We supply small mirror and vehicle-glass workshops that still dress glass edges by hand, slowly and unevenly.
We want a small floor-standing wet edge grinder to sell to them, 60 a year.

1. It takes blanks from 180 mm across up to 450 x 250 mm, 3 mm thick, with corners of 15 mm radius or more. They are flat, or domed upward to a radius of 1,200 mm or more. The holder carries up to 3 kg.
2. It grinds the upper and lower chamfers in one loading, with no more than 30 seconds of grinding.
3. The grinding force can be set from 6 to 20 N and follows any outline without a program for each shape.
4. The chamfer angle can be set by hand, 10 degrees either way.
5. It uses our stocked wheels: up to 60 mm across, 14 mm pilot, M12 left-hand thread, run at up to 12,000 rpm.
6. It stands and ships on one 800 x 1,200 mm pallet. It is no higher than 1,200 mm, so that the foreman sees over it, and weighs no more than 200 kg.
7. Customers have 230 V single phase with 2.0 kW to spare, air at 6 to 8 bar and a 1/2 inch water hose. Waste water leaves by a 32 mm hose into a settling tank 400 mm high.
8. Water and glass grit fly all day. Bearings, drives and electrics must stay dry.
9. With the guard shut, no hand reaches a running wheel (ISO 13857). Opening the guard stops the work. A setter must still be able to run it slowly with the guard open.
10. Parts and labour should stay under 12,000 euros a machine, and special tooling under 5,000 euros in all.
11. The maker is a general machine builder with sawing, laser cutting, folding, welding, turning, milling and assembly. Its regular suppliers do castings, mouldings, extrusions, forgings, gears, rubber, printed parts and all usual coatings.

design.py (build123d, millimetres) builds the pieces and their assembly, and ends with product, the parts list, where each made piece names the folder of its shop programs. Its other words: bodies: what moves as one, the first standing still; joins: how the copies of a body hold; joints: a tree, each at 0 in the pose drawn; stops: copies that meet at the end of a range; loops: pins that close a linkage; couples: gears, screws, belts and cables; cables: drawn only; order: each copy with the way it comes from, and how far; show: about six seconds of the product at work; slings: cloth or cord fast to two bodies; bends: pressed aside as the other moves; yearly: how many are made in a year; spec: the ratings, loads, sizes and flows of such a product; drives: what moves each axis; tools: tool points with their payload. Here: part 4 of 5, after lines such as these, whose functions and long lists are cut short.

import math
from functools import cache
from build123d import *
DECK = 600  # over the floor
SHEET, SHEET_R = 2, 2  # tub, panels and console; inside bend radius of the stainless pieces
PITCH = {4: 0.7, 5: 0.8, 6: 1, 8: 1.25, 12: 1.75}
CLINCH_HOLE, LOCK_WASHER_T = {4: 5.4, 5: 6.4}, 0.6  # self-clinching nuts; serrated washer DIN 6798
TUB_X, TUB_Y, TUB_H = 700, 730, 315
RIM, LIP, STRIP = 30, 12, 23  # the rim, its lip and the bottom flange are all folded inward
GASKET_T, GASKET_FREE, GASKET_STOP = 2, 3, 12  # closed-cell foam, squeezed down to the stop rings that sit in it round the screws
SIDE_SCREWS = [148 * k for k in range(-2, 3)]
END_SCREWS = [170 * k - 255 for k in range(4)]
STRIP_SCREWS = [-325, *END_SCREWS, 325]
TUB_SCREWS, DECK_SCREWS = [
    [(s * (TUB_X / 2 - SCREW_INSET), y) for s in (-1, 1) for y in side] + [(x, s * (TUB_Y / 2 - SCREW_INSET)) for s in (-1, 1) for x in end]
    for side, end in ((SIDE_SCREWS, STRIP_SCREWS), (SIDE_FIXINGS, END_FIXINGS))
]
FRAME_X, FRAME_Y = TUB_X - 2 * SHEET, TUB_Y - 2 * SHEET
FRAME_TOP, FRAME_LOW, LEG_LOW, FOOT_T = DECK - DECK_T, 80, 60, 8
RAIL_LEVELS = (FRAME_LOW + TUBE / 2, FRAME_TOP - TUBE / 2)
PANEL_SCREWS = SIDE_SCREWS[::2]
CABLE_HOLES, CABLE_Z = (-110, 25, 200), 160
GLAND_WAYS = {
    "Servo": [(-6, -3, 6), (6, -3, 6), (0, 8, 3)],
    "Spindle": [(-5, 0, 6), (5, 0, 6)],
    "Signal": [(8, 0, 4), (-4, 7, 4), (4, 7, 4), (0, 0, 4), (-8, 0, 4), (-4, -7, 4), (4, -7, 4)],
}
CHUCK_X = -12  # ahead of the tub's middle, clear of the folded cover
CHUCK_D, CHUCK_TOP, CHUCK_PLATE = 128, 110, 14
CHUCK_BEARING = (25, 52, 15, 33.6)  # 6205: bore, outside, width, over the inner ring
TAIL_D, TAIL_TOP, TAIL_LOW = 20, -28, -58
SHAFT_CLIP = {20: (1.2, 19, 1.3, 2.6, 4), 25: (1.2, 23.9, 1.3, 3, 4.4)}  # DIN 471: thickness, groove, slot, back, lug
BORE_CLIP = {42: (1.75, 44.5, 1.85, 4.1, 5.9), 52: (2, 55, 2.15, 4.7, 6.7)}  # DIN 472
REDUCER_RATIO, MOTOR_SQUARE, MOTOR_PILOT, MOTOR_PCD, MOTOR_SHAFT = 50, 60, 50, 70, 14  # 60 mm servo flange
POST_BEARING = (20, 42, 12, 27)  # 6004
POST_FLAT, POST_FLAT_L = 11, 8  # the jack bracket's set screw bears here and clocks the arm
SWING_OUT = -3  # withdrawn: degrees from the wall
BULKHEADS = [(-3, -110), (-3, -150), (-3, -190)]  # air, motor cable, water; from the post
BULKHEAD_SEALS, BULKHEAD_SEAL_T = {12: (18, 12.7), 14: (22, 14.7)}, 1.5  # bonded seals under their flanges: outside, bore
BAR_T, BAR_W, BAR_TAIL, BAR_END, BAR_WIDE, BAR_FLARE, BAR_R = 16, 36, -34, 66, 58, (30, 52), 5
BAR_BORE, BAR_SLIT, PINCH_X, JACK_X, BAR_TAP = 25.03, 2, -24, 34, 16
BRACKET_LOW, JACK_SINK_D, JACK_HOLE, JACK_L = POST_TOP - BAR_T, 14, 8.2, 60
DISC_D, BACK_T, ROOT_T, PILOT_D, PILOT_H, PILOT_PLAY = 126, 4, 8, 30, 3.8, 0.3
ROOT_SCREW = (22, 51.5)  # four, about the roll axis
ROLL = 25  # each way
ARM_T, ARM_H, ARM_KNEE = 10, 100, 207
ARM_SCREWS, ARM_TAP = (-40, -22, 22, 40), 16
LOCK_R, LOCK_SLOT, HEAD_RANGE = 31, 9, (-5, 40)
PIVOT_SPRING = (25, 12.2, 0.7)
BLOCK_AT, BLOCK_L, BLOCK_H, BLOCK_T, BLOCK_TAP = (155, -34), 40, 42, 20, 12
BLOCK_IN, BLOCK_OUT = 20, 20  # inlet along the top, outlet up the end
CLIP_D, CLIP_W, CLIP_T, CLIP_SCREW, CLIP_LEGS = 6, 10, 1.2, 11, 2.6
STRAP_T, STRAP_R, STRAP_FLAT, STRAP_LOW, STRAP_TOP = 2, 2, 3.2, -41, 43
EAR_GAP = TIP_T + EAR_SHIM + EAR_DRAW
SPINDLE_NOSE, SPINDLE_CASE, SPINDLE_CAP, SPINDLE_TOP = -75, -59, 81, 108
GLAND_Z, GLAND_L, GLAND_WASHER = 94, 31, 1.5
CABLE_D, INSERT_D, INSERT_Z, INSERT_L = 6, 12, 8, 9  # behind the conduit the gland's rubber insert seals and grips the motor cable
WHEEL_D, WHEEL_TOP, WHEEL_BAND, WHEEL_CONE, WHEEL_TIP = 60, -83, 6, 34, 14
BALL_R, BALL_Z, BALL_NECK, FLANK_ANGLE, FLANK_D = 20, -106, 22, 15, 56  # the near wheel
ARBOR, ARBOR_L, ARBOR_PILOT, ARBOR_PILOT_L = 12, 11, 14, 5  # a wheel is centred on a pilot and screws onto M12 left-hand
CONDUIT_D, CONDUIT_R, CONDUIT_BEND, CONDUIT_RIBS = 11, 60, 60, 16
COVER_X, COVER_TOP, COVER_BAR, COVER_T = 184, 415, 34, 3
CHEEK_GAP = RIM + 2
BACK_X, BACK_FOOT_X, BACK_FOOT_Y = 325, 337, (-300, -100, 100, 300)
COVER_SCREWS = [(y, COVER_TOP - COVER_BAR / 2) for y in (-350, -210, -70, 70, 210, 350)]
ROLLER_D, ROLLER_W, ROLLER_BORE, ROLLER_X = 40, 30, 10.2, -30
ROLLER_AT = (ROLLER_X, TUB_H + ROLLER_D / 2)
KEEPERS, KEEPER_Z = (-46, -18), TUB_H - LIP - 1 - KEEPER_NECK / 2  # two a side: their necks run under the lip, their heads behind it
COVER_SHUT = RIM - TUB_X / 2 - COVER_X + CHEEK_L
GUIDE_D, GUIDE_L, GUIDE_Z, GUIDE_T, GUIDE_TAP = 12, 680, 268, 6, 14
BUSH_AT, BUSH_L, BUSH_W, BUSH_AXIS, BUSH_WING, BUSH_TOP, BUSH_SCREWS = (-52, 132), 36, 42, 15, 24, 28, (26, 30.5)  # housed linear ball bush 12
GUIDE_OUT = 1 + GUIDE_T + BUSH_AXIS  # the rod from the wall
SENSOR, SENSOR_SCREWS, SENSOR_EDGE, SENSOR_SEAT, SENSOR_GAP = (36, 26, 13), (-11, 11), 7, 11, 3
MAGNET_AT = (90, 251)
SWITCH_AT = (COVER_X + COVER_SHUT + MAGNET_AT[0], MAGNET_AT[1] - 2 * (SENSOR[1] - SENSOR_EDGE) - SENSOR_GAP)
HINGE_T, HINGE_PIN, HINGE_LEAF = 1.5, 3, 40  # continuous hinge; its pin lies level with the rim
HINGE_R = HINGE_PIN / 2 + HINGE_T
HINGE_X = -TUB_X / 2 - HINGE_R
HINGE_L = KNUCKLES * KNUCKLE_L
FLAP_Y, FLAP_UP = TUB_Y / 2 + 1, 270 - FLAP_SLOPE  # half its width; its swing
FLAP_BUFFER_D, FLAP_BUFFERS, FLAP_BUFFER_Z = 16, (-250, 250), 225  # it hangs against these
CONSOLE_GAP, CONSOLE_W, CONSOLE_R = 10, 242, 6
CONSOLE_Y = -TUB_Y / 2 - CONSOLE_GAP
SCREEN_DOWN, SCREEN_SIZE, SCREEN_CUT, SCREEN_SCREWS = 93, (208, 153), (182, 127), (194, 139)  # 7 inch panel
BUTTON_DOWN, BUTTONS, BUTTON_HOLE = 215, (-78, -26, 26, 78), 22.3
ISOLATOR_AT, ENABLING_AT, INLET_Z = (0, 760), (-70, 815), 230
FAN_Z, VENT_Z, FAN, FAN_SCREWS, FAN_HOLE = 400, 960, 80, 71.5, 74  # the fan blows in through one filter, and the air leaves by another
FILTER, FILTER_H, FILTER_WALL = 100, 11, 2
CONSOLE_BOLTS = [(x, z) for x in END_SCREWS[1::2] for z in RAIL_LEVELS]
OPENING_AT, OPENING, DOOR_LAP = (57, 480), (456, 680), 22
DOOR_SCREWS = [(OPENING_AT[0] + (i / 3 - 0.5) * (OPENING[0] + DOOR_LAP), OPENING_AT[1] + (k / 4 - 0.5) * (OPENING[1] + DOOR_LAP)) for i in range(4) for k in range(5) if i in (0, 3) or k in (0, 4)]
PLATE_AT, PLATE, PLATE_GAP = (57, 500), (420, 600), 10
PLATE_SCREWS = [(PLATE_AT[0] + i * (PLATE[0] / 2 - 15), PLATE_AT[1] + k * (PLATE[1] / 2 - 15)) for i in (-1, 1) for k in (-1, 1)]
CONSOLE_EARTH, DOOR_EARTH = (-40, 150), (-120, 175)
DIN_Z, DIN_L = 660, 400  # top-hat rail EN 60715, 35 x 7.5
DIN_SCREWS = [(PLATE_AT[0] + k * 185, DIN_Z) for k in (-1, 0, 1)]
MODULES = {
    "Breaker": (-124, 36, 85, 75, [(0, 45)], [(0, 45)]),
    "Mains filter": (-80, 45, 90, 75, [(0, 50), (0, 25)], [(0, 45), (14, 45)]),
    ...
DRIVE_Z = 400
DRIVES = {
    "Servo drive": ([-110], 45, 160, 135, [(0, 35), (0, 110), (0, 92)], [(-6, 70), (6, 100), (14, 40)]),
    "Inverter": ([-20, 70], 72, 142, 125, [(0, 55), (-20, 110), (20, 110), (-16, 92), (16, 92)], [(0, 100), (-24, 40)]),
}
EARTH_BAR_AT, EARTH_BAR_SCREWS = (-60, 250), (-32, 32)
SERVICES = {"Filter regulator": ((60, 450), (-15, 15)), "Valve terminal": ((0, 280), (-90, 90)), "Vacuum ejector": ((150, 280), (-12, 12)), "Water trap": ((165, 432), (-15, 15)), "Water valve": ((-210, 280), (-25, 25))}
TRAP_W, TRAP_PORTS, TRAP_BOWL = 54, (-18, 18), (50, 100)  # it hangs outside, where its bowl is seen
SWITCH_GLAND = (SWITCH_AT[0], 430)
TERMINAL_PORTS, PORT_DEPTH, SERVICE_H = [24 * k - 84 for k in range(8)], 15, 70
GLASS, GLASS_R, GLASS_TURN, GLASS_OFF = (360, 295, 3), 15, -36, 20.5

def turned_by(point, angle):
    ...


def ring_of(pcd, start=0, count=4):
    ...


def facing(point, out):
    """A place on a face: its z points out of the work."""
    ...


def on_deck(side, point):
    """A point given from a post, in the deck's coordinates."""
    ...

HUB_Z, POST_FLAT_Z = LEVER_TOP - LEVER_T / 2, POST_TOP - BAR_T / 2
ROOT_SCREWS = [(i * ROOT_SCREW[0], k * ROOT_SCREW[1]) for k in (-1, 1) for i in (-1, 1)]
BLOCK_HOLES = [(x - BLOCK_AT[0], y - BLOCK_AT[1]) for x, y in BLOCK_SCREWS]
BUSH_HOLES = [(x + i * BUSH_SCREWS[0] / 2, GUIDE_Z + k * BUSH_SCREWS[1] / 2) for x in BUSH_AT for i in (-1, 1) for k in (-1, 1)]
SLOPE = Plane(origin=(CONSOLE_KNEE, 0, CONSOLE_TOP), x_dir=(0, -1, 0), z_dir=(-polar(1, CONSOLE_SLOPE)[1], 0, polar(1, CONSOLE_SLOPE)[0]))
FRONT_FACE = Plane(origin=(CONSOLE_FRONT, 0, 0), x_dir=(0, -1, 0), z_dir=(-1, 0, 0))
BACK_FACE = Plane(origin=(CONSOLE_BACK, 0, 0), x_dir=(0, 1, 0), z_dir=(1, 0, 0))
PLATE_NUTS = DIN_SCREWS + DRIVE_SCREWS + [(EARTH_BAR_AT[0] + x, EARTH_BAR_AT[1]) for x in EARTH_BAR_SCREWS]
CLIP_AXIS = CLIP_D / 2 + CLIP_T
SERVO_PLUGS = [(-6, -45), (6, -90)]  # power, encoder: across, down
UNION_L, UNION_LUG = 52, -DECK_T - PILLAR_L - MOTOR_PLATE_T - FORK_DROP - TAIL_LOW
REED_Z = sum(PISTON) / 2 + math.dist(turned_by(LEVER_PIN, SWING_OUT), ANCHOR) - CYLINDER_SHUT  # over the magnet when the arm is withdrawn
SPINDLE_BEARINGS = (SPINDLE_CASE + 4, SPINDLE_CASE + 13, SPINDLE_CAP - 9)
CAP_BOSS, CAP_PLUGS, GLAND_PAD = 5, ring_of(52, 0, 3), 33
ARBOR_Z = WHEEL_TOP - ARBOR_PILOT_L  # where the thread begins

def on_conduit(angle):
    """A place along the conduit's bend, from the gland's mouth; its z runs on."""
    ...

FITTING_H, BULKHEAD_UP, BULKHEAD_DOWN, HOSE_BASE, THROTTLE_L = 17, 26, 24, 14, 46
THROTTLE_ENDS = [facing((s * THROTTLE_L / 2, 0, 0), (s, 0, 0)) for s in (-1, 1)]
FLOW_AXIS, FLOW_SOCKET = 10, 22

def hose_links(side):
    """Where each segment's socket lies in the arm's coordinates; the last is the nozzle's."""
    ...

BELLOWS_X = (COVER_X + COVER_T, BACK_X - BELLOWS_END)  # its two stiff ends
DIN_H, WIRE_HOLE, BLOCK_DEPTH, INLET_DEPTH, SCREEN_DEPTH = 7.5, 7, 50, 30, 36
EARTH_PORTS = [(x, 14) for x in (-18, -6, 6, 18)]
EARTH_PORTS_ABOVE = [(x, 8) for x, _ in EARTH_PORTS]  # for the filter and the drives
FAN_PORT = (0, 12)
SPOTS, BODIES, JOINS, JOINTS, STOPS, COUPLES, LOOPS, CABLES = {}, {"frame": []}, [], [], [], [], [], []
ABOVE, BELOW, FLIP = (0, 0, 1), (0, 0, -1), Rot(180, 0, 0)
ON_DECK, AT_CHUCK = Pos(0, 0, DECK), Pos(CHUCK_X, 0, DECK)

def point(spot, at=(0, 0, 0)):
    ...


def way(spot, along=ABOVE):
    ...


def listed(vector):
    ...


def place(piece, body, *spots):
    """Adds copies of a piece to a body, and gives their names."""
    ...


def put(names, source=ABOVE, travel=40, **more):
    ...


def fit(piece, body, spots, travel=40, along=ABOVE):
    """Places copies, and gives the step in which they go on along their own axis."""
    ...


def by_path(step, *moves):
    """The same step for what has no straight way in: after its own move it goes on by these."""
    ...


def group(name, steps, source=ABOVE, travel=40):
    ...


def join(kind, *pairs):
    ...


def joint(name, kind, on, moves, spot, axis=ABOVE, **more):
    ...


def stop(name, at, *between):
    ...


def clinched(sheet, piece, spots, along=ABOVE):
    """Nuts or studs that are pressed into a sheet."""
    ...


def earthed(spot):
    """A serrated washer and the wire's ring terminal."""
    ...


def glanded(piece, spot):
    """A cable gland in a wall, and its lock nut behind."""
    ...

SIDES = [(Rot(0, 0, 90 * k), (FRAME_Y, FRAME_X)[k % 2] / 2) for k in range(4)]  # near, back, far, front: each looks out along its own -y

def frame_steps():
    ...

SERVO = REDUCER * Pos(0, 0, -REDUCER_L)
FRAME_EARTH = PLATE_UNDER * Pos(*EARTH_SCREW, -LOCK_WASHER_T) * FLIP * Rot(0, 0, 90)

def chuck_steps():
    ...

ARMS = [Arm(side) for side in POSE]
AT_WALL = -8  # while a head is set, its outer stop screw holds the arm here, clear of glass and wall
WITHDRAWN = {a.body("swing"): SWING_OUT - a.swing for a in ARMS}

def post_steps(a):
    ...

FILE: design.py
def arm_steps(a, post):
    carriage, arm, head, rotor, jack = map(a.body, ("carriage", "arm", "head", "rotor", "jack screw"))
    clear = {a.body("swing"): AT_WALL - a.swing}

    # Spindle and strap
    unit = [name for piece in ("Spindle case", "Spindle nose", "Spindle cap", "Spindle stator") for name in place(piece, head, a.spindle)] + place("Spindle rotor", rotor, a.spindle)
    unit += place("Front bearings", head, a.spindle * Pos(0, 0, SPINDLE_BEARINGS[0])) + place("Rear bearing", head, a.spindle * Pos(0, 0, SPINDLE_BEARINGS[2]))
    unit += place("Cap plug", head, *[a.spindle * Pos(x, y, SPINDLE_TOP - 3) for x, y in CAP_PLUGS]) + place("Gland washer", head, a.gland * Pos(0, 0, -GLAND_WASHER))
    unit += place("Gland insert", head, a.gland * Pos(0, 0, INSERT_Z)) + place("Spindle gland", head, a.gland)
    strap, conduit = place("Spindle strap", head, a.head), place("Conduit", head, a.conduit)
    purge = place("Purge fitting", head, a.purge) + place("Purge collar", head, a.purge * Pos(0, 0, FITTING_H))
    join("clamp", (strap[0], unit[0]))
    join("press", (conduit[0], unit[-1]), (purge[1], purge[0]))  # claws hold both, and the conduit bends with its cable
    spindle = [put(unit), put(strap, way(a.spindle, BELOW), 140), put(purge, way(a.purge))]
    spindle.append(fit("Diamond wheel" if a.side == "far" else "Resin wheel", rotor, [a.spindle], 20, BELOW))

    # Arm and flange; the clamp bars carry them
    root = a.arm * Plane(origin=(BAR_END + BACK_T, 0, 0), x_dir=(0, 1, 0), z_dir=(1, 0, 0)).location
    level = a.carriage * a.arm.inverse() * root
    plate, flange = place("Arm", arm, a.arm * Location(Plane.XZ) * Pos(0, 0, -ARM_T / 2)), place("Root flange", arm, root)
    steps = [put(plate), put(flange, way(root, BELOW)), fit("Countersunk screw M5x20", arm, [root * Pos(0, y, 0.1) * FLIP for y in ARM_SCREWS])]
    bars = [a.carriage * Pos(0, 0, k * ROOT_SCREW[1] - BAR_T / 2) for k in (-1, 1)]
    pinch = facing((PINCH_X, -BAR_W / 2, BAR_T / 2), (0, -1, 0))
    steps += [fit("Back disc", carriage, [level * Pos(0, 0, -BACK_T)], 40, BELOW), fit("Clamp bar", carriage, bars, 40, (-1, 0, 0))]
    lower, upper = steps[-1]["put"]
    steps.append(fit("Cap screw M6x25", carriage, [level * Pos(x, y, ROOT_T) for x, y in ROOT_SCREWS]))
    locks = steps[-1]["put"]

    # Water block, coolant hose and head
    steps += group(a.body("spindle"), spindle, way(a.head, (1, 0, 0)), 90)
    ear = lambda z, out: a.head * facing((0, out * (EAR_GAP / 2 + STRAP_T), z), (0, out, 0))
    steps.append(fit("Ear shim", head, [a.head * Pos(0, EAR_GAP / 2) * Location(Plane.XZ)], 70, (0, -1, 0)))
    steps += [fit("Head bolt", head, [ear(0, -1)], 50), fit("Disc spring", head, [ear(0, 1)]), fit("Lock nut M12", head, [ear(0, 1) * Pos(0, 0, PIVOT_SPRING[2])])]
    steps += [fit("Cap screw M8x25", head, [ear(LOCK_R, -1)]), fit("Lock nut M8", head, [ear(LOCK_R, 1)])]
    lock = steps[-2]["put"][0]
    outlet = a.block * facing((BLOCK_L, BLOCK_OUT, BLOCK_T / 2), (1, 0, 0))
    hose = place("Hose base", arm, outlet) + place(f"{a.side.title()} coolant hose", arm, a.arm) + place("Hose nozzle", arm, a.arm * hose_links(a.side)[-1])
    join("snap", hose[:2], hose[1:])
    water = [fit("Water block", arm, [a.block]), fit("Fitting G1-8 x 8", arm, [a.inlet]), put(hose, way(outlet), 20), fit("Cable clip", arm, [a.clip], 20)]
    water += [fit(piece, arm, [a.clip * Pos(CLIP_SCREW, 0, CLIP_LEGS + z)], 20) for piece, z in (("Washer M4", 0), ("Button screw M4x10", 0.8))]
    steps += [{"group": a.body("water"), "steps": water}, by_path(put(["@" + a.body("water")], way(a.arm, (0, 1, 0)), 14), way(a.arm, (0, 0, 260)))]
    steps += [fit("Cap screw M4x20", arm, [a.block * Pos(x, y, BLOCK_T + ARM_T) for x, y in BLOCK_HOLES]), put(conduit, way(a.gland), 13)]
    steps = group(arm, steps, ABOVE, 280) + [fit("Cap screw M6x35", carriage, [bar * pinch for bar in bars], 50)]

    ends = [a.throttle * end for end in THROTTLE_ENDS]
    tube, valve = place(f"{a.side.title()} purge tube", head, a.arm), place("Throttle body", head, a.throttle) + place("Throttle needle", head, a.throttle) + place("Throttle collar", head, *ends)
    join("press", (tube[0], purge[0]), *[(name, valve[0]) for name in tube + valve[1:]])
    steps += [put(tube, way(a.purge), 25), put(valve, way(ends[0]), 20)]

    # The jack screw hangs in the top bracket and sets the wheel's height
    top, screw = a.post * Pos(0, 0, BRACKET_LOW), a.post * Pos(JACK_X, 0, BRACKET_LOW + BAR_T / 2)
    collar_z, end_z = -BAR_T / 2 - 4.2, 0.8 - JACK_L
    bracket = [fit("Jack bracket", a.body("post"), [top]), fit("Jack screw", jack, [screw], 70), fit("Thin nut M8", jack, [screw * Pos(0, 0, collar_z)], 60, BELOW)]
    steps += group(a.body("jack"), bracket, ABOVE, 80) + [fit("Cap screw M6x35", a.body("post"), [top * pinch], 50), fit("Thin nut M8", jack, [screw * Pos(0, 0, end_z)], 20, BELOW)]
    (top_bar,), (jack_screw,), (collar,), (end_nut,) = [step["put"] for step in (*bracket, steps[-1])]
    steps.append(fit("Set screw M6x6", a.body("post"), [a.post * facing((0, POST_FLAT + 6, POST_FLAT_Z), (0, 1, 0))], 20))
    join("clamp", (top_bar, post))
    join("glue", (collar, jack_screw), (end_nut, jack_screw))  # thread locker; the bars' pinch screws are slackened to turn it

    gap = point(screw).Z - point(bars[1]).Z
    down, up = round(end_z + 4 + gap, 2), round(collar_z + gap - BAR_T, 2)
    roll, pitch = [-ROLL - a.roll, ROLL - a.roll], [end - a.pitch for end in HEAD_RANGE]
    joint(a.body("jack"), "hinge", a.body("post"), jack, screw, range=[-up * 360 / PITCH[8], -down * 360 / PITCH[8]], holds_by=[upper, post], after=clear)
    joint(a.body("lift"), "slide", a.body("post"), carriage, a.carriage, range=[down, up], holds_by=[upper, post])
    COUPLES.append({"follows": a.body("lift"), "drive": a.body("jack"), "ratio": -PITCH[8] / 360, "between": [upper, jack_screw]})
    joint(a.body("roll"), "hinge", carriage, arm, root, range=roll, holds_by=[locks[0], flange[0]], after=clear)
    joint(a.body("head"), "hinge", arm, head, a.head, (0, 1, 0), range=pitch, holds_by=[strap[0], plate[0]], after=clear)
    joint(a.body("spindle"), "hinge", head, rotor, a.spindle)
    stop(a.body("lift"), down, upper, end_nut)
    stop(a.body("lift"), up, upper, collar)
    for at, screw_met in zip(roll[::-1], locks):
        stop(a.body("roll"), at, flange[0], screw_met)
    for at in pitch:
        stop(a.body("head"), at, plate[0], lock)
    return steps


FAR_WALL = ON_DECK * Plane(origin=(0, TUB_Y / 2, 0), x_dir=(-1, 0, 0), z_dir=(0, 1, 0)).location  # its outer face; y is the height over the deck
COVER_SWITCH = FAR_WALL * Pos(-SWITCH_AT[0], SWITCH_AT[1], GUIDE_T)


def flap_steps(wall):
    pin = ON_DECK * Pos(HINGE_X, 0, TUB_H)
    hanging = pin * Rot(0, -FLAP_UP, 0)
    leaves = place("Hinge fixed leaf", "frame", pin) + place("Hinge moving leaf", "flap", pin)
    flap, cam = place("Front flap", "flap", hanging), place("Flap cam", "flap", hanging * Pos(0, FLAP_Y + GUIDE_T) * Location(Plane.XZ))
    join("weld", (cam[0], flap[0]), (leaves[1], flap[0]), (leaves[0], wall))  # TIG, the leaves in stitches; the last with the flap up, on a gauge that sets its lip's height
    joint("flap", "hinge", "frame", "flap", pin, (0, 1, 0), range=[0, FLAP_UP], holds_by="hand")
    stop("flap", FLAP_UP, flap[0], wall)  # past upright, so that its weight keeps it there
    return group("flap", [put(flap), put(cam, (0, 1, 0), 20), put(leaves, (1, 0, 0), 20)], (-1, 0, 0))


def tub_steps():
    steps = group("tub gasket", [fit("Tub gasket", "frame", [ON_DECK]), fit("Stop ring", "frame", [ON_DECK * Pos(at) for at in TUB_SCREWS], 20)], ABOVE, 380)
    walls = [fit(piece, "frame", [turn * Pos(0, -out - SHEET, DECK + GASKET_T)], 60, (0, -1, 0)) for piece, (turn, out) in zip(("End wall", "Back wall", "End wall", "Front wall"), SIDES)]
    join("weld", *[(walls[k]["put"][0], walls[k - 1]["put"][0]) for k in range(4)])  # TIG, tight all round; the strips are then drilled to the deck
    nuts = clinched(walls[1]["put"][0], "Hardened clinch nut M5", [ON_DECK * Pos(BACK_FOOT_X, y, TUB_H - SHEET) * FLIP for y in BACK_FOOT_Y])
    lugs = fit("Guide lug", "frame", [ON_DECK * Pos(x, TUB_Y / 2, GUIDE_Z) * Location(Plane.YZ) for x in (-GUIDE_L / 2 - GUIDE_T, GUIDE_L / 2)], 20, (1, 0, 0))
    pad = fit("Switch pad", "frame", [FAR_WALL * Pos(-SWITCH_AT[0], SWITCH_AT[1])], 20)
    join("weld", *[(name, walls[2]["put"][0]) for name in lugs["put"] + pad["put"]])  # TIG
    steps += [{"group": "tub", "steps": [walls[1], by_path(nuts, (-60, 0, 0)), walls[0], *walls[2:], lugs, pad, *flap_steps(walls[3]["put"][0])]}, by_path(put(["@tub"], ABOVE, 120), (0, -4, 0), (0, 0, 260))]
    for x, y in TUB_SCREWS:  # they come in under the rim, and past the posts
        aside = -25 if abs(x) == STRIP_SCREWS[-1] else 57 if x * y < 0 and abs(x) == END_SCREWS[-1] else 0
        inward = Vector(-math.copysign(25, x), 0) if y in SIDE_SCREWS else Vector(aside * math.copysign(1, x), -math.copysign(25, y))
        for piece, z in (("Bonded seal", 0), ("Cap screw M6x12", 1)):
            steps.append(by_path(fit(piece, "frame", [ON_DECK * Pos(x, y, GASKET_T + SHEET + z)], 30), inward, (0, 0, 380)))
    return steps


def cover_steps():
    steps = [fit("Cover back", "frame", [ON_DECK], 120), fit("Button screw M5x8", "frame", [ON_DECK * Pos(BACK_FOOT_X, y, TUB_H + SHEET) for y in BACK_FOOT_Y], 120)]
    bellows = place("Bellows", "frame", ON_DECK) + [name for body, x in zip(("cover", "frame"), BELLOWS_X) for name in place("Bellows end", body, ON_DECK * Pos(x, 0))]
    join("glue", *[(bellows[0], end) for end in bellows[1:]])
    steps += [put(bellows, ABOVE, 120), fit("Button screw M5x8", "frame", [ON_DECK * facing((BACK_X + SHEET, y, z), (1, 0, 0)) for y, z in COVER_SCREWS])]
    frame = place("Cover frame", "cover", ON_DECK * Pos(COVER_X, 0) * Location(Plane.YZ))
    front, rollers, keepers = [put(frame)], [], []
    for side, s, wall in (("far", 1, "End wall-2"), ("near", -1, "End wall-1")):
        middle = s * (TUB_Y - RIM) / 2
        cheeks = [("Inner cheek", -1, COVER_T), ("Guide cheek", 1, GUIDE_T) if side == "far" else ("Outer cheek", 1, COVER_T)]
        inner, outer = [place(piece, "cover", ON_DECK * Pos(COVER_X, middle + k * s * (CHEEK_GAP + t) / 2 + t / 2) * Location(Plane.XZ)) for piece, k, t in cheeks]
        join("weld", (inner[0], frame[0]), (outer[0], frame[0]))  # TIG
        front.append(put(inner + outer, (-1, 0, 0)))
        axle = ON_DECK * facing((COVER_X + ROLLER_X, middle, ROLLER_AT[1]), (0, -s, 0))
        roller = [fit("Roller", f"{side} roller", [axle * Pos(0, 0, -ROLLER_W / 2)]), fit("Roller sleeve", "cover", [axle * Pos(0, 0, -CHEEK_GAP / 2)])]
        rollers += group(f"{side} roller", roller, (-1, 0, 0), 60) + [fit("Button screw M6x40", "cover", [axle * Pos(0, 0, CHEEK_GAP / 2 + COVER_T)], 50)]
        seats = [ON_DECK * facing((COVER_X + x, middle - s * CHEEK_GAP / 2, KEEPER_Z), (0, s, 0)) for x in KEEPERS]
        keepers.append(by_path(put(place("Keeper", "cover", *seats), (-1, 0, 0), 160), (0, 0, -10), (0, -20 * s, 0), (0, 0, 160)))  # up behind the lip, and along under the rim
        keepers.append(fit("Button screw M4x10", "cover", [seat * Pos(0, 0, -COVER_T) * FLIP for seat in seats], 11))
        joint(f"{side} roller", "hinge", "cover", f"{side} roller", axle)
        COUPLES.append({"follows": f"{side} roller", "drive": "cover", "between": [roller[0]["put"][0], wall], "friction": True})
    steps += group("cover front", front + rollers, ABOVE, 140) + keepers  # axle screws and keepers with thread locker
    steps.append(fit("Button screw M5x8", "cover", [ON_DECK * facing((COVER_X, y, z), (-1, 0, 0)) for y, z in COVER_SCREWS], 15))

    # The guide and the safety switch, outside the far wall
    on_cheek = lambda x, z, out=0: FAR_WALL * Pos(-COVER_X - x, z, 1 + GUIDE_T + out)
    rod = ON_DECK * Pos(0, TUB_Y / 2 + GUIDE_OUT, GUIDE_Z) * Rot(0, 90, 0)
    guide = [fit("Guide rod", "frame", [rod]), fit("Ball bush", "cover", [on_cheek(x, GUIDE_Z) for x in BUSH_AT], 260, (-1, 0, 0))]
    steps += group("cover guide", guide, (0, 1, 0)) + [fit("Cap screw M4x30", "cover", [on_cheek(x, z, BUSH_WING) for x, z in BUSH_HOLES])]
    steps += [fit("Button screw M6x16", "frame", [rod * facing((0, 0, s * (GUIDE_L / 2 + GUIDE_T)), (0, 0, s))]) for s in (-1, 1)]
    for piece, body, spot in (("Cover magnet", "cover", on_cheek(*MAGNET_AT) * Rot(0, 0, 180)), ("Cover switch", "frame", COVER_SWITCH)):
        steps += [fit(piece, body, [spot]), fit("Button screw M4x16", body, [spot * Pos(x, 0, SENSOR_SEAT) for x in SENSOR_SCREWS])]
    JOINTS.insert(0, {"name": "cover", "type": "slide", "on": "frame", "moves": "cover", "at": listed(point(on_cheek(sum(BUSH_AT) / 2, GUIDE_Z, BUSH_AXIS))), "axis": [1, 0, 0], "range": [COVER_SHUT, 0], "after": WITHDRAWN | {"flap": FLAP_UP}})
    stop("cover", COVER_SHUT, "Inner cheek-1", "Front wall-1")
    stop("cover", 0, bellows[1], bellows[0])  # the pleats lie closed
    buffers = place("Flap buffer", "frame", *[ON_DECK * facing((-TUB_X / 2, y, FLAP_BUFFER_Z), (-1, 0, 0)) for y in FLAP_BUFFERS])
    join("glue", *[(name, "Front wall-1") for name in buffers])  # waterproof contact adhesive
    stop("flap", 0, "Front flap-1", buffers[0])
    return steps + [put(buffers, BELOW, 60)]


INSIDE_PANEL = Pos(0, FRAME_Y / 2) * Location(Plane.XZ)  # the service panel's inner face
AIR_SUPPLY, TRAP, SWITCH_ENTRY = [INSIDE_PANEL * Pos(*at, -SHEET) * Rot(0, 180, 0) for at in (SERVICES["Filter regulator"][0], SERVICES["Water trap"][0], SWITCH_GLAND)]  # on its outer face


def panel_steps():
    floor = Pos(0, 0, FRAME_LOW - SHEET)
    steps = [fit("Floor sheet", "frame", [floor], 75, BELOW), fit("Button screw M6x12", "frame", [floor * Pos(at) * FLIP for at in DECK_SCREWS])]
    for k, (turn, out) in enumerate(SIDES):
        face = turn * Pos(0, -out) * Location(Plane.XZ)
        holes = [(x, z) for x in (PANEL_SCREWS if k % 2 else END_SCREWS) for z in RAIL_LEVELS if k or (x, z) not in CONSOLE_BOLTS]
        if k == 2:
            units = [fit("Service panel", "frame", [INSIDE_PANEL * Pos(0, 0, -SHEET)])]
            for name, (at, screws) in SERVICES.items():
                seat = {"Filter regulator": AIR_SUPPLY, "Water trap": TRAP}.get(name, INSIDE_PANEL * Pos(at))
                units += [fit(name, "frame", [seat], 80), fit("Button screw M4x10", "frame", [seat * Pos(x, 0, -SHEET) * FLIP for x in screws])]
            units += [fit("Trap bowl", "frame", [TRAP * facing((0, -SERVICE_H / 2, TRAP_W / 2), (0, -1, 0))]), *glanded("Switch gland", SWITCH_ENTRY)]
            steps += group("service panel", units, way(face), 100)
        else:
            steps.append(fit("Side panel" if k % 2 else "Cable panel", "frame", [face]))
        steps.append(fit("Button screw M6x12", "frame", [face * Pos(x, z, SHEET) for x, z in holes]))
    return steps


CONSOLE = Pos(0, CONSOLE_Y - CONSOLE_W / 2)
CONSOLE_WALL = Pos(0, CONSOLE_Y) * Location(Plane.XZ)  # the outer face of its inner side; z points into the console
MOUNT = CONSOLE_WALL * Pos(0, 0, 2 * SHEET + PLATE_GAP)
ON_SLOPE, ON_FRONT, ON_BACK = (CONSOLE * plane.location for plane in (SLOPE, FRONT_FACE, BACK_FACE))
CONTROLS = {name: ON_SLOPE * Pos(x, -BUTTON_DOWN) for name, x in zip(("Emergency stop", "Start button", "Stop button", "Set-up switch"), BUTTONS)}
CONTROLS |= {"Enabling switch": ON_FRONT * Pos(ENABLING_AT), "Isolator": ON_FRONT * Pos(ISOLATOR_AT)}
SCREEN, INLET, FAN_SEAT = ON_SLOPE * Pos(0, -SCREEN_DOWN), ON_BACK * Pos(0, INLET_Z), ON_BACK * Pos(0, FAN_Z, -SHEET) * Rot(0, 180, 0)
CASE_EARTH = CONSOLE_WALL * Pos(*CONSOLE_EARTH, SHEET + LOCK_WASHER_T) * Rot(0, 0, 90)
DOOR_LUG = CONSOLE_WALL * Pos(*DOOR_EARTH, CONSOLE_W + GASKET_T - LOCK_WASHER_T) * FLIP


def console_steps():
    door = CONSOLE_WALL * Pos(0, 0, CONSOLE_W)
    hood, back = place("Console hood", "frame", CONSOLE), place("Console back", "frame", CONSOLE)
    inner, outer = place("Console inner side", "frame", CONSOLE_WALL), place("Console outer side", "frame", door * Pos(0, 0, -SHEET))
    join("weld", (hood[0], back[0]), *[(a, b) for a in hood + back for b in inner + outer])  # MIG, tight all along, ground flush
    studded = [clinched(inner[0], "Clinch nut M5", [CONSOLE_WALL * Pos(at) * FLIP for at in PLATE_SCREWS]), clinched(inner[0], "Earth stud", [CONSOLE_WALL * Pos(CONSOLE_EARTH)], BELOW)]
    fan_screws = lambda spot: [spot * Pos(x, y) for x, y in ring_of(FAN_SCREWS * math.sqrt(2), 45)]
    vent_nuts = clinched(back[0], "Clinch nut M4", fan_screws(ON_BACK * Pos(0, VENT_Z, -SHEET) * FLIP))
    case = [put(hood), *group("console back", [put(back), vent_nuts], BELOW), *group("inner side", [put(inner), *studded], (0, 1, 0))]
    case += group("outer side", [put(outer), clinched(outer[0], "Clinch nut M5", [door * Pos(x, z, -SHEET) * FLIP for x, z in DOOR_SCREWS])], (0, -1, 0))
    screen, through_door = place("Touch panel", "frame", SCREEN) + place("Touch glass", "frame", SCREEN), (0, -CONSOLE_W, 0)
    join("glue", screen)
    case.append(put(screen, way(SCREEN), 60))
    case.append(by_path(fit("Button screw M4x6", "frame", [SCREEN * Pos(i * SCREEN_SCREWS[0] / 2, k * SCREEN_SCREWS[1] / 2, -SHEET) * FLIP for i in (-1, 1) for k in (-1, 1)], 50), (0, 0, -300), through_door))
    for name, spot in CONTROLS.items():
        case += [fit(name, "frame", [spot]), by_path(fit(name + " nut", "frame", [spot * Pos(0, 0, -SHEET) * FLIP], 100), (0, 0, -150), through_door)]
    case += [by_path(fit(name + " contacts", "frame", [spot], 70, BELOW), (0, 0, -150), through_door) for name, spot in CONTROLS.items()]
    case += [fit("Mains inlet", "frame", [INLET]), by_path(fit("Mains inlet nut", "frame", [INLET * Pos(0, 0, -SHEET) * FLIP], 60), through_door), by_path(fit("Fan", "frame", [FAN_SEAT], 60), through_door)]
    for spot in (ON_BACK * Pos(0, z) for z in (FAN_Z, VENT_Z)):
        case += [fit("Filter frame", "frame", [spot]), fit("Button screw M4x10", "frame", fan_screws(spot * Pos(0, 0, FILTER_WALL))), fit("Filter mat", "frame", [spot]), fit("Filter louvre", "frame", [spot])]
    for x, name in zip(CABLE_HOLES, GLAND_WAYS):  # their long threads reach on through the cable panel
        spot = CONSOLE_WALL * Pos(x, CABLE_Z, SHEET)
        gland, nut = glanded("Cable gland", spot)
        case += [by_path(gland | {"put": gland["put"] + place(f"{name} cable seal", "frame", spot)}, (0, 0, 60), through_door), nut]
    case += [*earthed(CASE_EARTH), fit("Nut M5", "frame", [CASE_EARTH * Pos(0, 0, 0.8)])]
    steps = [fit("Spacer", "frame", [CONSOLE_WALL * Pos(x, z, -CONSOLE_GAP) for x, z in CONSOLE_BOLTS])] + group("console", case, (0, -1, 0), 60)
    steps.append(by_path(fit("Cap screw M6x25", "frame", [CONSOLE_WALL * Pos(x, z, SHEET) for x, z in CONSOLE_BOLTS]), (0, 0, 70), through_door))

    plate = [fit("Mounting plate", "frame", [MOUNT * Pos(0, 0, -SHEET)]), clinched("Mounting plate-1", "Clinch nut M4", [MOUNT * Pos(x, z, -SHEET) * FLIP for x, z in PLATE_NUTS])]
    plate += [fit("DIN rail", "frame", [MOUNT * Pos(PLATE_AT[0], DIN_Z)]), fit("Button screw M4x6", "frame", [MOUNT * Pos(x, z, 1) for x, z in DIN_SCREWS])]
    for name, (x, *_) in MODULES.items():
        plate.append(fit(name, "frame", [MOUNT * Pos(x, DIN_Z)]))
        join("snap", (f"{name}-1", "DIN rail-1"))
    plate += [fit(name, "frame", [MOUNT * Pos(x, DRIVE_Z) for x in xs]) for name, (xs, *_) in DRIVES.items()] + [fit("Earth bar", "frame", [MOUNT * Pos(EARTH_BAR_AT)])]
    plate.append(fit("Button screw M4x10", "frame", [MOUNT * Pos(x, z, 3) for x, z in PLATE_NUTS[len(DIN_SCREWS) :]], 160))
    steps += [fit("Spacer", "frame", [CONSOLE_WALL * Pos(x, z, SHEET) for x, z in PLATE_SCREWS], 260)] + group("electrics", plate, (0, -1, 0), 260)
    steps += [fit("Cap screw M5x16", "frame", [MOUNT * Pos(x, z) for x, z in PLATE_SCREWS], 260)]
    door *= Pos(0, 0, GASKET_T)
    leaf = [fit("Console door", "frame", [door]), clinched("Console door-1", "Earth stud", [door * Pos(*DOOR_EARTH, SHEET) * FLIP], BELOW)]
    leaf += [fit("Door gasket", "frame", [door * Pos(*OPENING_AT, -GASKET_FREE)], 40, BELOW), fit("Stop ring", "frame", [door * Pos(x, z, -GASKET_T) for x, z in DOOR_SCREWS], 20, BELOW)]
    join("glue", ("Door gasket-1", "Console door-1"))
    steps += group("door", [*leaf, *earthed(DOOR_LUG), fit("Nut M5", "frame", [DOOR_LUG * Pos(0, 0, 0.8)])], (0, -1, 0))
    return steps + [fit("Button screw M5x10", "frame", [door * Pos(x, z, SHEET) for x, z in DOOR_SCREWS])]


joint("chuck", "hinge", "frame", "chuck", AT_CHUCK, after=WITHDRAWN)
ORDER = frame_steps() + chuck_steps()
GLASS_STEP = ORDER.pop()
for a in ARMS:
    steps, post_name = post_steps(a)
    ORDER += steps + arm_steps(a, post_name)
ORDER += tub_steps() + panel_steps() + cover_steps() + console_steps()
ORDER += [{"put": place("Cable tie", body, spot), "in_place": "tied"} for a in ARMS for body, spot in zip(("frame", a.body("arm")), a.ties)]
ORDER.insert(next(k for k, step in enumerate(ORDER) if step.get("group") == "far post"), GLASS_STEP)  # in use the glass is laid on last, with the arms withdrawn


# ---------------------------------------------------------------- cables and hoses
SOCKET = 4  # how far a lead lies in its terminal

def piped(d, *corners):
    """The points of a lead that runs straight between corners (body, point), and round them at four diameters."""
    through = [(*corners[0], corners[1][1] - corners[0][1])]
    for k, ((_, before), (body, p), (_, after)) in enumerate(zip(corners, corners[1:], corners[2:])):
        u, v = (p - before).normalized(), (after - p).normalized()
        room = min((p - before).length / (2 if k else 1), (after - p).length / (2 if k < len(corners) - 3 else 1))
        back = min(4 * d * math.tan(math.radians(u.get_angle(v)) / 2), room - 0.5)
        through += [(body, p - u * back, u), (body, p + v * back, v)]
    return through + [(*corners[-1], corners[-1][1] - corners[-2][1])]


def draped(first, *points):
    """The points of a lead that hangs in a loop; the first and the last have a direction."""
    row = [first, *points]
    return [(p[0], p[1], p[2] if len(p) > 2 else (row[k + 1][1] - p[1]).normalized() + (p[1] - row[k - 1][1]).normalized()) for k, p in enumerate(row)]


def cable(d, finish, through):
    CABLES.append({"d": d, "finish": finish, "through": [[body, listed(p), listed(Vector(along).normalized())] for body, p, along in through]})


def fixed(*points):
    return [("frame", Vector(p)) for p in points]


def bridge(start, end, level, *via):
    """Corners from one upright terminal to another, across at that height."""
    return fixed(start, (start.X, start.Y, level), *[(x, y, level) for x, y in via], (end.X, end.Y, level), end)


def terminal(name, side, k=0, copy=0):
    """The k-th terminal above (side 1) or below (side -1) on a device in the console."""
    xs, _, height, _, above, below = MODULES.get(name) or DRIVES[name]
    x, depth = (above if side > 0 else below)[k]
    return point(MOUNT, (x + (xs if name in MODULES else xs[copy]), (DIN_Z if name in MODULES else DRIVE_Z) + side * (height / 2 - SOCKET), depth))


def service_port(name, x, side=1):
    at = SERVICES[name][0]
    return point(INSIDE_PANEL, (at[0] + x, at[1] + side * (SERVICE_H / 2 - SOCKET), PORT_DEPTH))


def gland_way(name, k):
    """The x and z at which a cable passes between console and stand."""
    across, up, _ = GLAND_WAYS[name][k]
    return CABLE_HOLES[list(GLAND_WAYS).index(name)] + across, CABLE_Z + up


def console_wiring():
    def wire(d, corners, finish="grey plastic"):
        cable(d, finish, piped(d, *corners))

    black, green, yellow = "black rubber", "green plastic", "yellow plastic"
    back = lambda spot, x, out: point(spot, (x, 0, SOCKET - BLOCK_DEPTH - out))
    mains, earth = point(INLET, (0, 7, SOCKET - INLET_DEPTH)), point(INLET, (0, -7, SOCKET - INLET_DEPTH))
    into, out = back(CONTROLS["Isolator"], 12, 0), back(CONTROLS["Isolator"], -12, 0)
    breaker = terminal("Breaker", 1)
    wire(6, fixed(mains, (250, mains.Y, mains.Z), (250, -580, mains.Z), (-95, -580, mains.Z), (-95, -580, into.Z), (-95, into.Y, into.Z), into), black)
    wire(6, fixed(out, (breaker.X, out.Y, out.Z), (breaker.X, breaker.Y, out.Z), breaker), black)
    wire(6, bridge(terminal("Breaker", -1), terminal("Mains filter", -1), 580), black)
    wire(6, bridge(terminal("Mains filter", 1), terminal("Contactor", 1), 740), black)
    wire(5, bridge(terminal("Mains filter", 1, 1), terminal("Power supply", 1), 740), black)
    wire(6, bridge(terminal("Contactor", -1), terminal("Servo drive", 1), 545), black)
    cable(6, black, draped(("frame", terminal("Contactor", -1, 1), BELOW), ("frame", terminal("Contactor", -1, 1) - Vector(0, 0, 15), BELOW), ("frame", terminal("Inverter", 1) + Vector(0, 0, 15), BELOW), ("frame", terminal("Inverter", 1), BELOW)))
    wire(6, bridge(terminal("Contactor", -1, 2), terminal("Inverter", 1, 0, 1), 545), black)
    wire(4, bridge(terminal("Power supply", -1), terminal("Safety relay", -1), 580))
    wire(4, bridge(terminal("Power supply", -1, 1), terminal("Controller", -1), 580))
    wire(4, bridge(terminal("Power supply", -1, 2), terminal("Stop relay", -1), 580))
    wire(4, bridge(terminal("Stop relay", 1), terminal("Contactor", 1, 1), 740), yellow)
    wire(4, bridge(terminal("Stop relay", 1, 1), terminal("Safety relay", 1), 752), yellow)
    wire(4, bridge(terminal("Safety relay", -1, 1), terminal("Controller", -1, 1), 580))
    wire(4, bridge(terminal("Controller", -1, 2), terminal("Inverter", 1, 2, 1), 520))
    wire(4, bridge(terminal("Inverter", 1, 1, 1), terminal("Inverter", 1, 2), 505))
    wire(4, bridge(terminal("Inverter", 1, 1), terminal("Servo drive", 1, 1), 515))
    wire(4, fixed(terminal("Safety relay", -1, 2), terminal("Inverter", 1, 4, 1)), yellow)
    wire(4, bridge(terminal("Inverter", 1, 3, 1), terminal("Inverter", 1, 4), 505), yellow)
    wire(4, bridge(terminal("Inverter", 1, 3), terminal("Servo drive", 1, 2), 515), yellow)
    readers = {"Emergency stop": ("Stop relay", 2, 800), "Enabling switch": ("Safety relay", 1, 790), "Set-up switch": ("Safety relay", 2, 770), "Start button": ("Controller", 1, 810), "Stop button": ("Controller", 0, 825)}
    for name, (unit, k, level) in readers.items():
        start = terminal(unit, 1, k)
        wire(4, fixed(start, (start.X, start.Y, level), back(CONTROLS[name], -12, 60), back(CONTROLS[name], -12, 0)), "grey plastic" if unit == "Controller" else yellow)
    start = terminal("Controller", 1, 2)
    wire(6, fixed(start, (start.X, start.Y, 880), point(SCREEN, (0, 0, -110)), point(SCREEN, (0, 0, SOCKET - SCREEN_DEPTH))))
    wire(4, bridge(terminal("Controller", 1, 3), point(FAN_SEAT, (FAN_PORT[0], FAN / 2 - 2, FAN_PORT[1])), 740))
    bar = [point(MOUNT, (EARTH_BAR_AT[0] + x, EARTH_BAR_AT[1] - SOCKET, z)) for x, z in EARTH_PORTS]
    lug = lambda spot, out: point(spot, (19 - SOCKET + out, 0, 3))
    wire(3, fixed(earth, (265, earth.Y, earth.Z), (265, earth.Y, 190), (bar[3].X + 40, earth.Y, 190), (bar[3].X, bar[3].Y - 30, 215), (bar[3].X, bar[3].Y, 215), bar[3]), green)
    door = lug(DOOR_LUG, 0)
    wire(3, fixed(bar[2], (bar[2].X, bar[2].Y, 212), (bar[2].X, door.Y, 212), (bar[2].X, door.Y, door.Z), door), green)
    wire(3, fixed(bar[1], (bar[1].X, bar[1].Y, 190), lug(CASE_EARTH, 25), lug(CASE_EARTH, 0)), green)
    (x, z), far = gland_way("Servo", 2), lug(FRAME_EARTH, 42)
    wire(3, fixed(bar[0], (bar[0].X, bar[0].Y, 210), (x, CONSOLE_Y - 50, 210), (x, CONSOLE_Y - 50, z), (x, -250, z), (far.X, far.Y, z), far, lug(FRAME_EARTH, 0)), green)
    earth_terminals = [(terminal("Servo drive", -1, 2), 280), (terminal("Mains filter", -1, 1), 580), (terminal("Inverter", -1, 1), 300), (terminal("Inverter", -1, 1, 1), 280)]
    for (x, z), (end, level) in zip(EARTH_PORTS_ABOVE, earth_terminals):
        wire(3, bridge(point(MOUNT, (EARTH_BAR_AT[0] + x, EARTH_BAR_AT[1] + SOCKET, z)), end, level), green)

    # To the chuck's servo motor: power and encoder
    for k, (dx, dz) in enumerate(SERVO_PLUGS):
        start, plug, z = terminal("Servo drive", -1, k), point(SERVO, (dx, SOCKET - MOTOR_SQUARE / 2 - 14, dz)), gland_way("Servo", k)[1]
        wire(6, fixed(start, (start.X, start.Y, z), (start.X, -150 + 40 * k, z), (plug.X, -150 + 40 * k, plug.Z), plug), "orange plastic" if k == 0 else green)

    # To valves and switches
    ends = [service_port(name, 0, -1) for name in ("Water valve", "Valve terminal", "Vacuum ejector")]
    for number, (k, end, y) in enumerate(zip((7, 4, 6), ends, (240, 280, 300))):
        start = terminal("Controller", -1, k)
        wire(4, bridge(start, end, gland_way("Signal", number)[1], (start.X, y), (end.X, y)))
    for number, (k, a) in enumerate(zip((5, 3), ARMS), 3):
        start, end = terminal("Controller", -1, k), point(a.cylinder, (SOCKET - 21.5, 0, REED_Z))
        corners = bridge(start, end, gland_way("Signal", number)[1], (start.X, end.Y))
        wire(4, corners[:-1] + [(a.body("cylinder"), end)])

    # From the safety relay to the cover's switch, and to the arm valves' supply
    start, (x, z) = terminal("Safety relay", -1, 3), gland_way("Signal", 5)
    entry, end = point(SWITCH_ENTRY), point(COVER_SWITCH, (0, SOCKET - SENSOR_EDGE, SENSOR[2] / 2))
    inside = bridge(start, Vector(entry.X, 260, entry.Z), z, (x, start.Y), (x, 260))
    wire(4, inside + fixed(entry + (0, 45, 0), entry + (0, 45, 40), (end.X, end.Y, FRAME_TOP), end), yellow)
    start, (x, z), end = terminal("Safety relay", -1, 4), gland_way("Signal", 6), service_port("Valve terminal", 20, -1)
    wire(4, bridge(start, end, z, (x, start.Y), (x, 310), (end.X, 310)), yellow)


# Points of the loops over the deck, in a foot's coordinates, and further on in the arm's; the ties lie between them
AIR_LOOP = [(-7, -110, 93), (-13, -116, 166), (-16, -120, 223)]
WATER_LOOP = [(-15, -186, 100), (-27, -168, 163), (-28, -136, 220)]
MOTOR_LOOP = [(-12, -138, 60), (-30, -95, 82), (-52, -30, 62), (-38, 30, 42), (25, 42, 38), (100, 22, 72)]
ON_ARM = {
    "far": {"air": [(60, -42, 78), (165, 0, 88)], "water": [(56, -46, 86), (152, 10, 88)], "motor": [(158, 42, -82), (210, 38, 16)]},
    "near": {"air": [(60, -58, 68), (190, -39, 72)], "water": [(56, -60, 76), (158, -10, 76)], "motor": [(158, 44, -82), (222, 30, 26)]},
}


def arm_leads(a, k):
    arm, head, loops = a.body("arm"), a.body("head"), ON_ARM[a.side]
    on_foot = lambda points: [("frame", point(a.foot, p)) for p in points]
    on_arm = lambda name: [(arm, point(a.arm, p)) for p in loops[name]]

    def tied(loop, name, x):
        """Up from the deck, through both ties at x from their middles, and on along the arm."""
        low, high = [(body, point(tie, (x, 0, 0)), way(tie)) for body, tie in zip(("frame", arm), a.ties)]
        between, beyond = on_arm(name)
        return [*on_foot(loop), low, between, high, beyond]

    air, motor, water = [point(a.foot, (*at, BULKHEAD_SEAL_T + BULKHEAD_UP + 2.5)) for at in BULKHEADS]
    white, blue = "white plastic", "blue plastic"

    port = service_port("Valve terminal", TERMINAL_PORTS[(0, 5)[k]])
    rise = piped(6, *bridge(port, air, (500, 415)[k], (port.X, air.Y) if k else (air.X, port.Y)))
    valve = [(head, point(a.throttle, (x - THROTTLE_L / 2, 0, 0)), way(a.throttle, (1, 0, 0))) for x in (-8, 10)]
    cable(6, white, rise[:-1] + draped(rise[-1], *tied(AIR_LOOP, "air", -4.1), *valve))

    outlet = service_port("Water valve", (-15, 15)[k])
    rise = piped(8, *bridge(outlet, water, (470, 375)[k], *([(outlet.X, 60), (water.X, 60)] if k else [(outlet.X, 160)])))
    down = [(arm, point(a.inlet, (0, 0, z)), way(a.inlet, BELOW)) for z in (FITTING_H + 10, FITTING_H - 8)]
    cable(8, "#c9a46a plastic", rise[:-1] + draped(rise[-1], *tied(WATER_LOOP, "water", 3.1), *down))

    start, x = terminal("Inverter", -1, 0, k), gland_way("Spindle", k)[0]
    over = CABLE_Z + 60  # above the signal cables
    rise = piped(CABLE_D, *fixed(start, (start.X, start.Y, CABLE_Z), (x, CONSOLE_Y - 50, CABLE_Z), (x, -300, CABLE_Z), (x, -230, over), (x, motor.Y, over), (motor.X, motor.Y, over), motor))
    into = [(head, point(spot), way(spot, BELOW)) for spot in (*[a.conduit * on_conduit(CONDUIT_BEND * k / 3) for k in (3, 2, 1, 0)], a.gland * Pos(0, 0, -8 - SOCKET))]
    clipped = [(arm, point(a.clip, (0, y, CLIP_AXIS)), way(a.clip, (0, -1, 0))) for y in (CLIP_W, -CLIP_W)]
    under, beyond = on_arm("motor")
    cable(CABLE_D, "black rubber", rise[:-1] + draped(rise[-1], *on_foot(MOTOR_LOOP), under, *clipped, beyond, *into))

    ends = [[point(a.rod_port, (FLOW_SOCKET - 8, 0, FLOW_AXIS))], [point(a.cap_port, (0, 0, FITTING_H + z)) for z in (30, -8)]]
    for end, number, level in zip(ends, ((1, 3), (4, 2))[k], ((475, 460), (430, 445))[k]):
        start = service_port("Valve terminal", TERMINAL_PORTS[number])
        corners = bridge(start, end[0], level, *([(start.X, 100)] if k else []))
        cable(6, blue, piped(6, *corners[:-1], *[(a.body("cylinder"), p) for p in end]))


def air_lines():
    def tube(corners):
        cable(6, "blue plastic", piped(6, *corners))

    supply, port = point(AIR_SUPPLY, (0, 0, SOCKET - 14)), service_port("Valve terminal", TERMINAL_PORTS[6])
    tube(fixed(supply, (supply.X, 295, supply.Z), (supply.X, 295, 390), (port.X, port.Y, 390), port))
    tube(bridge(service_port("Valve terminal", TERMINAL_PORTS[7]), service_port("Vacuum ejector", -12), 355))
    (low, high), port = [point(TRAP, (0, y, SOCKET - 14)) for y in TRAP_PORTS], service_port("Vacuum ejector", 12)
    tube(fixed(low, (low.X, 295, low.Z), (low.X, 295, 360), (port.X, port.Y, 360), port))
    tube(fixed(high) + bridge(Vector(high.X, 240, high.Z), point(AT_CHUCK, (0, 0, TAIL_LOW - UNION_L + 8)), 400, (high.X, 0)))


console_wiring()
air_lines()
for k, a in enumerate(ARMS):
    arm_leads(a, k)


SHOW_GAP = 0.25


@cache
def cutting_circle(a):
    """Centre, from the post, and radius of the wheel's section where it meets the glass: the cone at its upper face, the ball at its lower."""
    centre = point(a.post.inverse() * a.spindle, (0, 0, WHEEL_TOP - WHEEL_BAND if a.side == "far" else BALL_Z))
    if a.side == "far":
        return centre.X, centre.Y, (WHEEL_D - (WHEEL_D - WHEEL_TIP) * (centre.Z - CHUCK_TOP - GLASS[2]) / WHEEL_CONE) / 2
    return centre.X, centre.Y, math.sqrt(BALL_R**2 - (CHUCK_TOP - centre.Z) ** 2)


def glass_gap(a, swing, turn):
    """How far the wheel stands from the glass's edge."""
    *centre, radius = cutting_circle(a)
    x, y = on_deck(a.side, turned_by(centre, a.swing + swing))
    x, y = turned_by((x - CHUCK_X, y), -GLASS_TURN - turn)
    x, y = abs(x) - GLASS[0] / 2 + GLASS_R, abs(y - GLASS_OFF) - GLASS[1] / 2 + GLASS_R
    return math.hypot(max(x, 0), max(y, 0)) + min(max(x, y), 0) - GLASS_R - radius


def following(a, turn):
    low, high = a.inner - a.swing, SWING_OUT - a.swing
    for _ in range(14):
        middle = (low + high) / 2
        low, high = (middle, high) if glass_gap(a, middle, turn) < SHOW_GAP else (low, middle)
    return round(high, 3)


def chuck_turns(start, end):
    """Steps so short that the wheels keep to the edge between them."""
    middle = (start + end) / 2
    strays = max(abs(glass_gap(a, (following(a, start) + following(a, end)) / 2, middle) - SHOW_GAP) for a in ARMS)
    return chuck_turns(start, middle) + chuck_turns(middle, end) if strays > SHOW_GAP - 0.05 or end - start > 12 else [end]


def show():
    at = lambda turn: {"chuck": round(turn, 3), **{a.body("swing"): following(a, turn) for a in ARMS}, **{a.body("spindle"): round(12 * turn) for a in ARMS}}
    turns = [0] + chuck_turns(0, 360)
    grinding = [{"move": at(turn), "seconds": round((turn - last) / 60, 3), "steady": True} for last, turn in zip(turns, turns[1:])]
    return [{"move": at(0), "seconds": 0.3}, *grinding, {"move": WITHDRAWN, "seconds": 0.4}, {"move": {"flap": FLAP_UP}, "seconds": 0.6}, {"move": {"cover": COVER_SHUT}, "seconds": 1}]


def bought(what, *parts):
    """A unit as sold; each part is (name, material, finish, grams, threads)."""
    return {name: {"bought": what, "material": material, "finish": finish, "grams": grams} | ({"threads": threads[0]} if threads else {}) for name, material, finish, grams, *threads in parts}


def thread(male, size, start, end):
    d, pitch = size if isinstance(size, tuple) else (size, PITCH[size])
    return {"male": male, "d": d, "pitch": pitch, "from": list(start), "to": list(end)}


def stud(size, length, z=0):
    return [thread(True, size, (0, 0, z), (0, 0, z - length))]


def back_threads(name):
    return [thread(False, 4, (x, 0, 0), (x, 0, 10)) for x in SERVICES[name][1]]


STAINLESS, STEEL, SHEET_STEEL, ALUMINIUM = "stainless steel 304", "mild steel S235", "steel DC01", "aluminium 6061-T6"
BRUSHED, PALE, BLACK, GREY = "stainless steel", "#d4d5cf paint", "black plastic", "light grey plastic"
MADE = {
    (STEEL, PALE): ["Leg", "Side rail", "End rail", "Foot plate"],
    (SHEET_STEEL, PALE): ["Floor sheet", "Side panel", "Cable panel", "Service panel", "Console hood", "Console back", "Console inner side", "Console outer side", "Console door"],
    (STAINLESS, BRUSHED): ["Deck", "Drain spigot", "Front wall", "Back wall", "End wall", "Chuck shaft", "Chuck spacer", "Pillar", "Stop pillar", "Post", "Post housing", "Post flange", "Post spacer", "Back disc", "Spindle strap", "Ear shim", "Keeper", "Cover frame", "Cover back", "Inner cheek", "Outer cheek", "Guide cheek", "Guide lug", "Switch pad", "Front flap", "Flap cam"],
    (ALUMINIUM, "aluminium"): ["Chuck", "Chuck housing", "Clamp bar", "Jack bracket", "Root flange", "Arm", "Water block"],
    ("stainless steel 420", BRUSHED): ["Post journal"],  # quenched and tempered as sold
    (STEEL, "zinc steel"): ["Motor plate"],
    ("structural steel S355", "zinc steel"): ["Lever"],
    ("acetal (POM)", "#e6e3cf plastic"): ["Splash cap", "Roller"],
    ("foam", "black rubber"): ["Tub gasket", "Door gasket"],  # closed-cell EPDM
    ("rubber NBR", "#b4b1a4 rubber"): ["Chuck pad"],  # cloth-marked, 70 Shore A
    ("galvanised steel DX51D", "zinc steel"): ["Mounting plate"],
}
STANDARDS = {"Cap screw": "ISO4762", "Button screw": "ISO7380", "Countersunk screw": "ISO10642", "Set screw": "ISO4026", "Hex screw": "ISO4017", "Nut": "ISO4032", "Lock nut": "ISO7040", "Thin nut": "ISO4035", "Clinch nut": "CLINCH", "Washer": "ISO7089"}
FASTENERS = {name: f"{STANDARDS[kind]} {size}" for name in SPOTS for kind, _, size in [name.rpartition(" ")] if kind in STANDARDS} | {"Head bolt": "ISO4017 M12x30", "Earth stud": "STUD M5x16"}
WHEEL_THREAD = [thread(False, ARBOR, (0, 0, ARBOR_Z - 1), (0, 0, ARBOR_Z - ARBOR_L - 2))]
CONTROL_UNITS = {
    "Emergency stop": ("emergency stop switch with red mushroom head, 22 mm fixing, 2 NC, 24 V", "red plastic"),
    "Start button": ("green push button, 22 mm fixing, 1 NO, 24 V", "green plastic"),
    "Stop button": ("black push button, 22 mm fixing, 1 NC, 24 V", BLACK),
    "Set-up switch": ("key switch, two positions, 22 mm fixing, 1 NO and 1 NC, 24 V", BLACK),
    "Enabling switch": ("three-position enabling switch, off-on-off, two channels, 22 mm fixing, 24 V", "yellow plastic"),
    "Isolator": ("mains isolator switch 2-pole 230 V 16 A, 22 mm fixing", "red plastic"),
}
MODULE_UNITS = {
    "Breaker": ("circuit breaker C16 with 30 mA residual-current trip, 2-pole 230 V", 220),
    "Mains filter": ("mains filter 230 V 16 A for DIN rail", 380),
    "Stop relay": ("two-channel emergency stop relay 24 V, with instant and delayed contacts", 180),
    "Contactor": ("contactor 230 V 18 A with mirror contact, 24 V coil", 480),
    "Power supply": ("DIN rail power supply 230 V to 24 V 60 W, 2.5 A", 330),
    "Safety relay": ("two-channel safety relay 24 V for guard switch, mode switch and enabling switch, with instant and delayed contacts", 320),
    "Controller": ("PLC 24 V, 14 inputs, 10 outputs, 2 analogue outputs, pulse output, RS-485", 450),
}
PIECES = {
    **{name: {"folder": name.lower().replace(" ", "_"), "material": material, "finish": finish} for (material, finish), names in MADE.items() for name in names},
    **{name: {"bought": what, "material": STAINLESS, "finish": "blackened steel" if name == "Head bolt" else BRUSHED} for name, what in FASTENERS.items()},
    **{f"Bearing {size} {ring} ring": {"bought": f"sealed ball bearing {size}-2RS, {d} x {D} x {w}", "material": "stainless steel 420", "finish": BRUSHED} for size, (d, D, w, _) in ((6004, POST_BEARING), (6205, CHUCK_BEARING)) for ring in ("inner", "outer")},
    **{f"Shaft circlip {d}": {"bought": f"shaft circlip DIN 471 {d} x {t}, groove {g} x {w}", "material": "stainless spring steel 301", "finish": BRUSHED, "flexible": True} for d, (t, g, w, *_) in SHAFT_CLIP.items()},
    **{f"Bore circlip {d}": {"bought": f"bore circlip DIN 472 {d} x {t}, groove {g} x {w}", "material": "stainless spring steel 301", "finish": BRUSHED, "flexible": True} for d, (t, g, w, *_) in BORE_CLIP.items()},
    "Hardened clinch nut M5": {"bought": "CLINCH M5", "material": "age-hardened stainless steel A286", "finish": BRUSHED},  # the type for stainless sheet, under the tub's rim
    "Face ring": {"bought": "ORING 110x5", "material": "rubber NBR", "finish": "black rubber"},
    "Nose ring": {"bought": "ORING 14x2", "material": "rubber NBR", "finish": "black rubber"},
    "Cap ring": {"bought": "ORING 25x1.5", "material": "rubber NBR", "finish": "black rubber"},
    "Pillar ring": {"bought": "ORING 11x1.5", "material": "rubber NBR", "finish": "black rubber"},
    "Glass": {"bought": "mirror glass blank 360 x 295 x 3", "material": "glass", "finish": "clear", "grams": 790, "prop": True},
    **bought("vented socket screw M8 x 20, bore 3, A2", ("Vented screw", STAINLESS, BRUSHED, 11, stud(8, 20))),
    **bought(f"socket screw M8 x {JACK_L}, threaded to the head, A2", ("Jack screw", STAINLESS, BRUSHED, 26, stud(8, JACK_L))),
    **bought("serrated lock washer M5, DIN 6798 A, 5.3 x 10 x 0.6", ("Lock washer", "zinc steel", "zinc steel", 0.3)),
    **bought("shoulder screw 8 x 16, M6, ISO 7379, 12.9", ("Shoulder screw", "alloy steel 42CrMo4", "blackened steel", 13, stud(6, 8.4, -2.6))),
    **bought("bonded seal M6, 6.7 x 11 x 1, nitrile, 400 bar", ("Bonded seal", STAINLESS, BRUSHED, 0.4)),
    **bought("bonded seal M12, 12.7 x 18 x 1.5, nitrile, 400 bar", ("Bonded seal M12", STAINLESS, BRUSHED, 1.2)),
    **bought("bonded seal M14, 14.7 x 22 x 1.5, nitrile, 400 bar", ("Bonded seal M14", STAINLESS, BRUSHED, 2)),
    **bought("disc spring DIN 2093 C, 25 x 12.2 x 0.7, 600 N, stainless", ("Disc spring", "stainless spring steel 301", BRUSHED, 2.1)),
    **bought("stainless spacer ring 6.4 x 12 x 2", ("Stop ring", STAINLESS, BRUSHED, 1.3)),
    **bought("aluminium spacer 6.4 x 14 x 10", ("Spacer", ALUMINIUM, "aluminium", 3)),
    **bought("stainless spacer sleeve 6.2 x 10 x 32", ("Roller sleeve", STAINLESS, BRUSHED, 12)),
    **bought("parallel key DIN6885 A 6 x 6 x 20, steel C45", ("Key 6x6x20", "steel C45", "steel", 5)),
    **bought("parallel key DIN6885 A 5 x 5 x 20, steel C45", ("Key 5x5x20", "steel C45", "steel", 4)),
    **bought("rotary shaft seal 30 x 47 x 7, type A, nbr", ("Shaft seal", "rubber NBR", "black rubber", 16)),
    **bought("levelling foot M12 x 50, base 50, 450 kg", ("Foot stud", "zinc steel", "zinc steel", 72, stud(12, 50, 50)), ("Foot base", "PA6", BLACK, 12)),
    **bought("urethane bush 10 x 16 x 14, 90 Shore A", ("Buffer", "rubber", "black rubber", 2)),
    **bought("spring pin ISO 8752 5 x 24, stainless", ("Spring pin", "stainless spring steel 301", BRUSHED, 2.3)),
    **bought("spring pin ISO 8752 5 x 35, stainless", ("Hub pin", "stainless spring steel 301", BRUSHED, 3.4)),
    **bought("weld-on hose tail for a 32 mm hose, stainless", ("Hose tail", STAINLESS, BRUSHED, 70)),
    **bought(f"hardened stainless guide shaft 12 h6 x {GUIDE_L}, both ends tapped M6", ("Guide rod", "stainless steel 420", "steel", 595, [thread(False, 6, (0, 0, s * GUIDE_L / 2), (0, 0, s * (GUIDE_L / 2 - GUIDE_TAP))) for s in (-1, 1)])),
    **bought("sealed linear ball bearing in an aluminium block, for a 12 mm shaft, 410 N", ("Ball bush", ALUMINIUM, "aluminium", 102)),
    **bought(f"weld-on continuous hinge {2 * HINGE_LEAF} x {HINGE_T} x {HINGE_L}, pin {HINGE_PIN}, opens 270 degrees, stainless", ("Hinge fixed leaf", STAINLESS, BRUSHED, 365), ("Hinge moving leaf", STAINLESS, BRUSHED, 325)),
    **bought(f"neoprene buffer {FLAP_BUFFER_D} x {2 * HINGE_R:g}, 60 Shore A", ("Flap buffer", "rubber CR", "black rubber", 1.4)),
    **bought("coded magnetic safety switch 24 V, two channels, assured off at 15 mm, IP67, 36 x 26 x 13", ("Cover switch", "PBT", "red plastic", 22)),
    **bought("coded magnet for the guard, 36 x 26 x 13", ("Cover magnet", "PBT", "red plastic", 20)),
    **bought("cable gland M12 x 1.5, cable 3 to 6.5 mm, nylon, IP68", ("Switch gland", "PA6", GREY, 4, stud((12, 1.5), 8)), ("Switch gland nut", "PA6", GREY, 1, [thread(False, (12, 1.5), (0, 0, 0), (0, 0, 5))])),
    **bought(
        "multiple cable gland M32 x 1.5, long thread, nylon, IP65",
        ("Cable gland", "PA6", GREY, 20, stud((32, 1.5), 15)),
        ("Cable gland nut", "PA6", GREY, 4, [thread(False, (32, 1.5), (0, 0, 0), (0, 0, 6))]),
        *[(f"{name} cable seal", "rubber NBR", "black rubber", 6) for name in GLAND_WAYS],
    ),
    **bought("louvred air filter 104 x 104 with mat, hole pitch 71.5, IP54", ("Filter frame", "ABS", GREY, 20), ("Filter mat", "felt", "white fabric", 2), ("Filter louvre", "ABS", GREY, 32)),
    "Cable tie": {"bought": "cable tie 2.5 x 100, nylon", "material": "PA6", "finish": "white plastic", "grams": 0.2, "flexible": True},
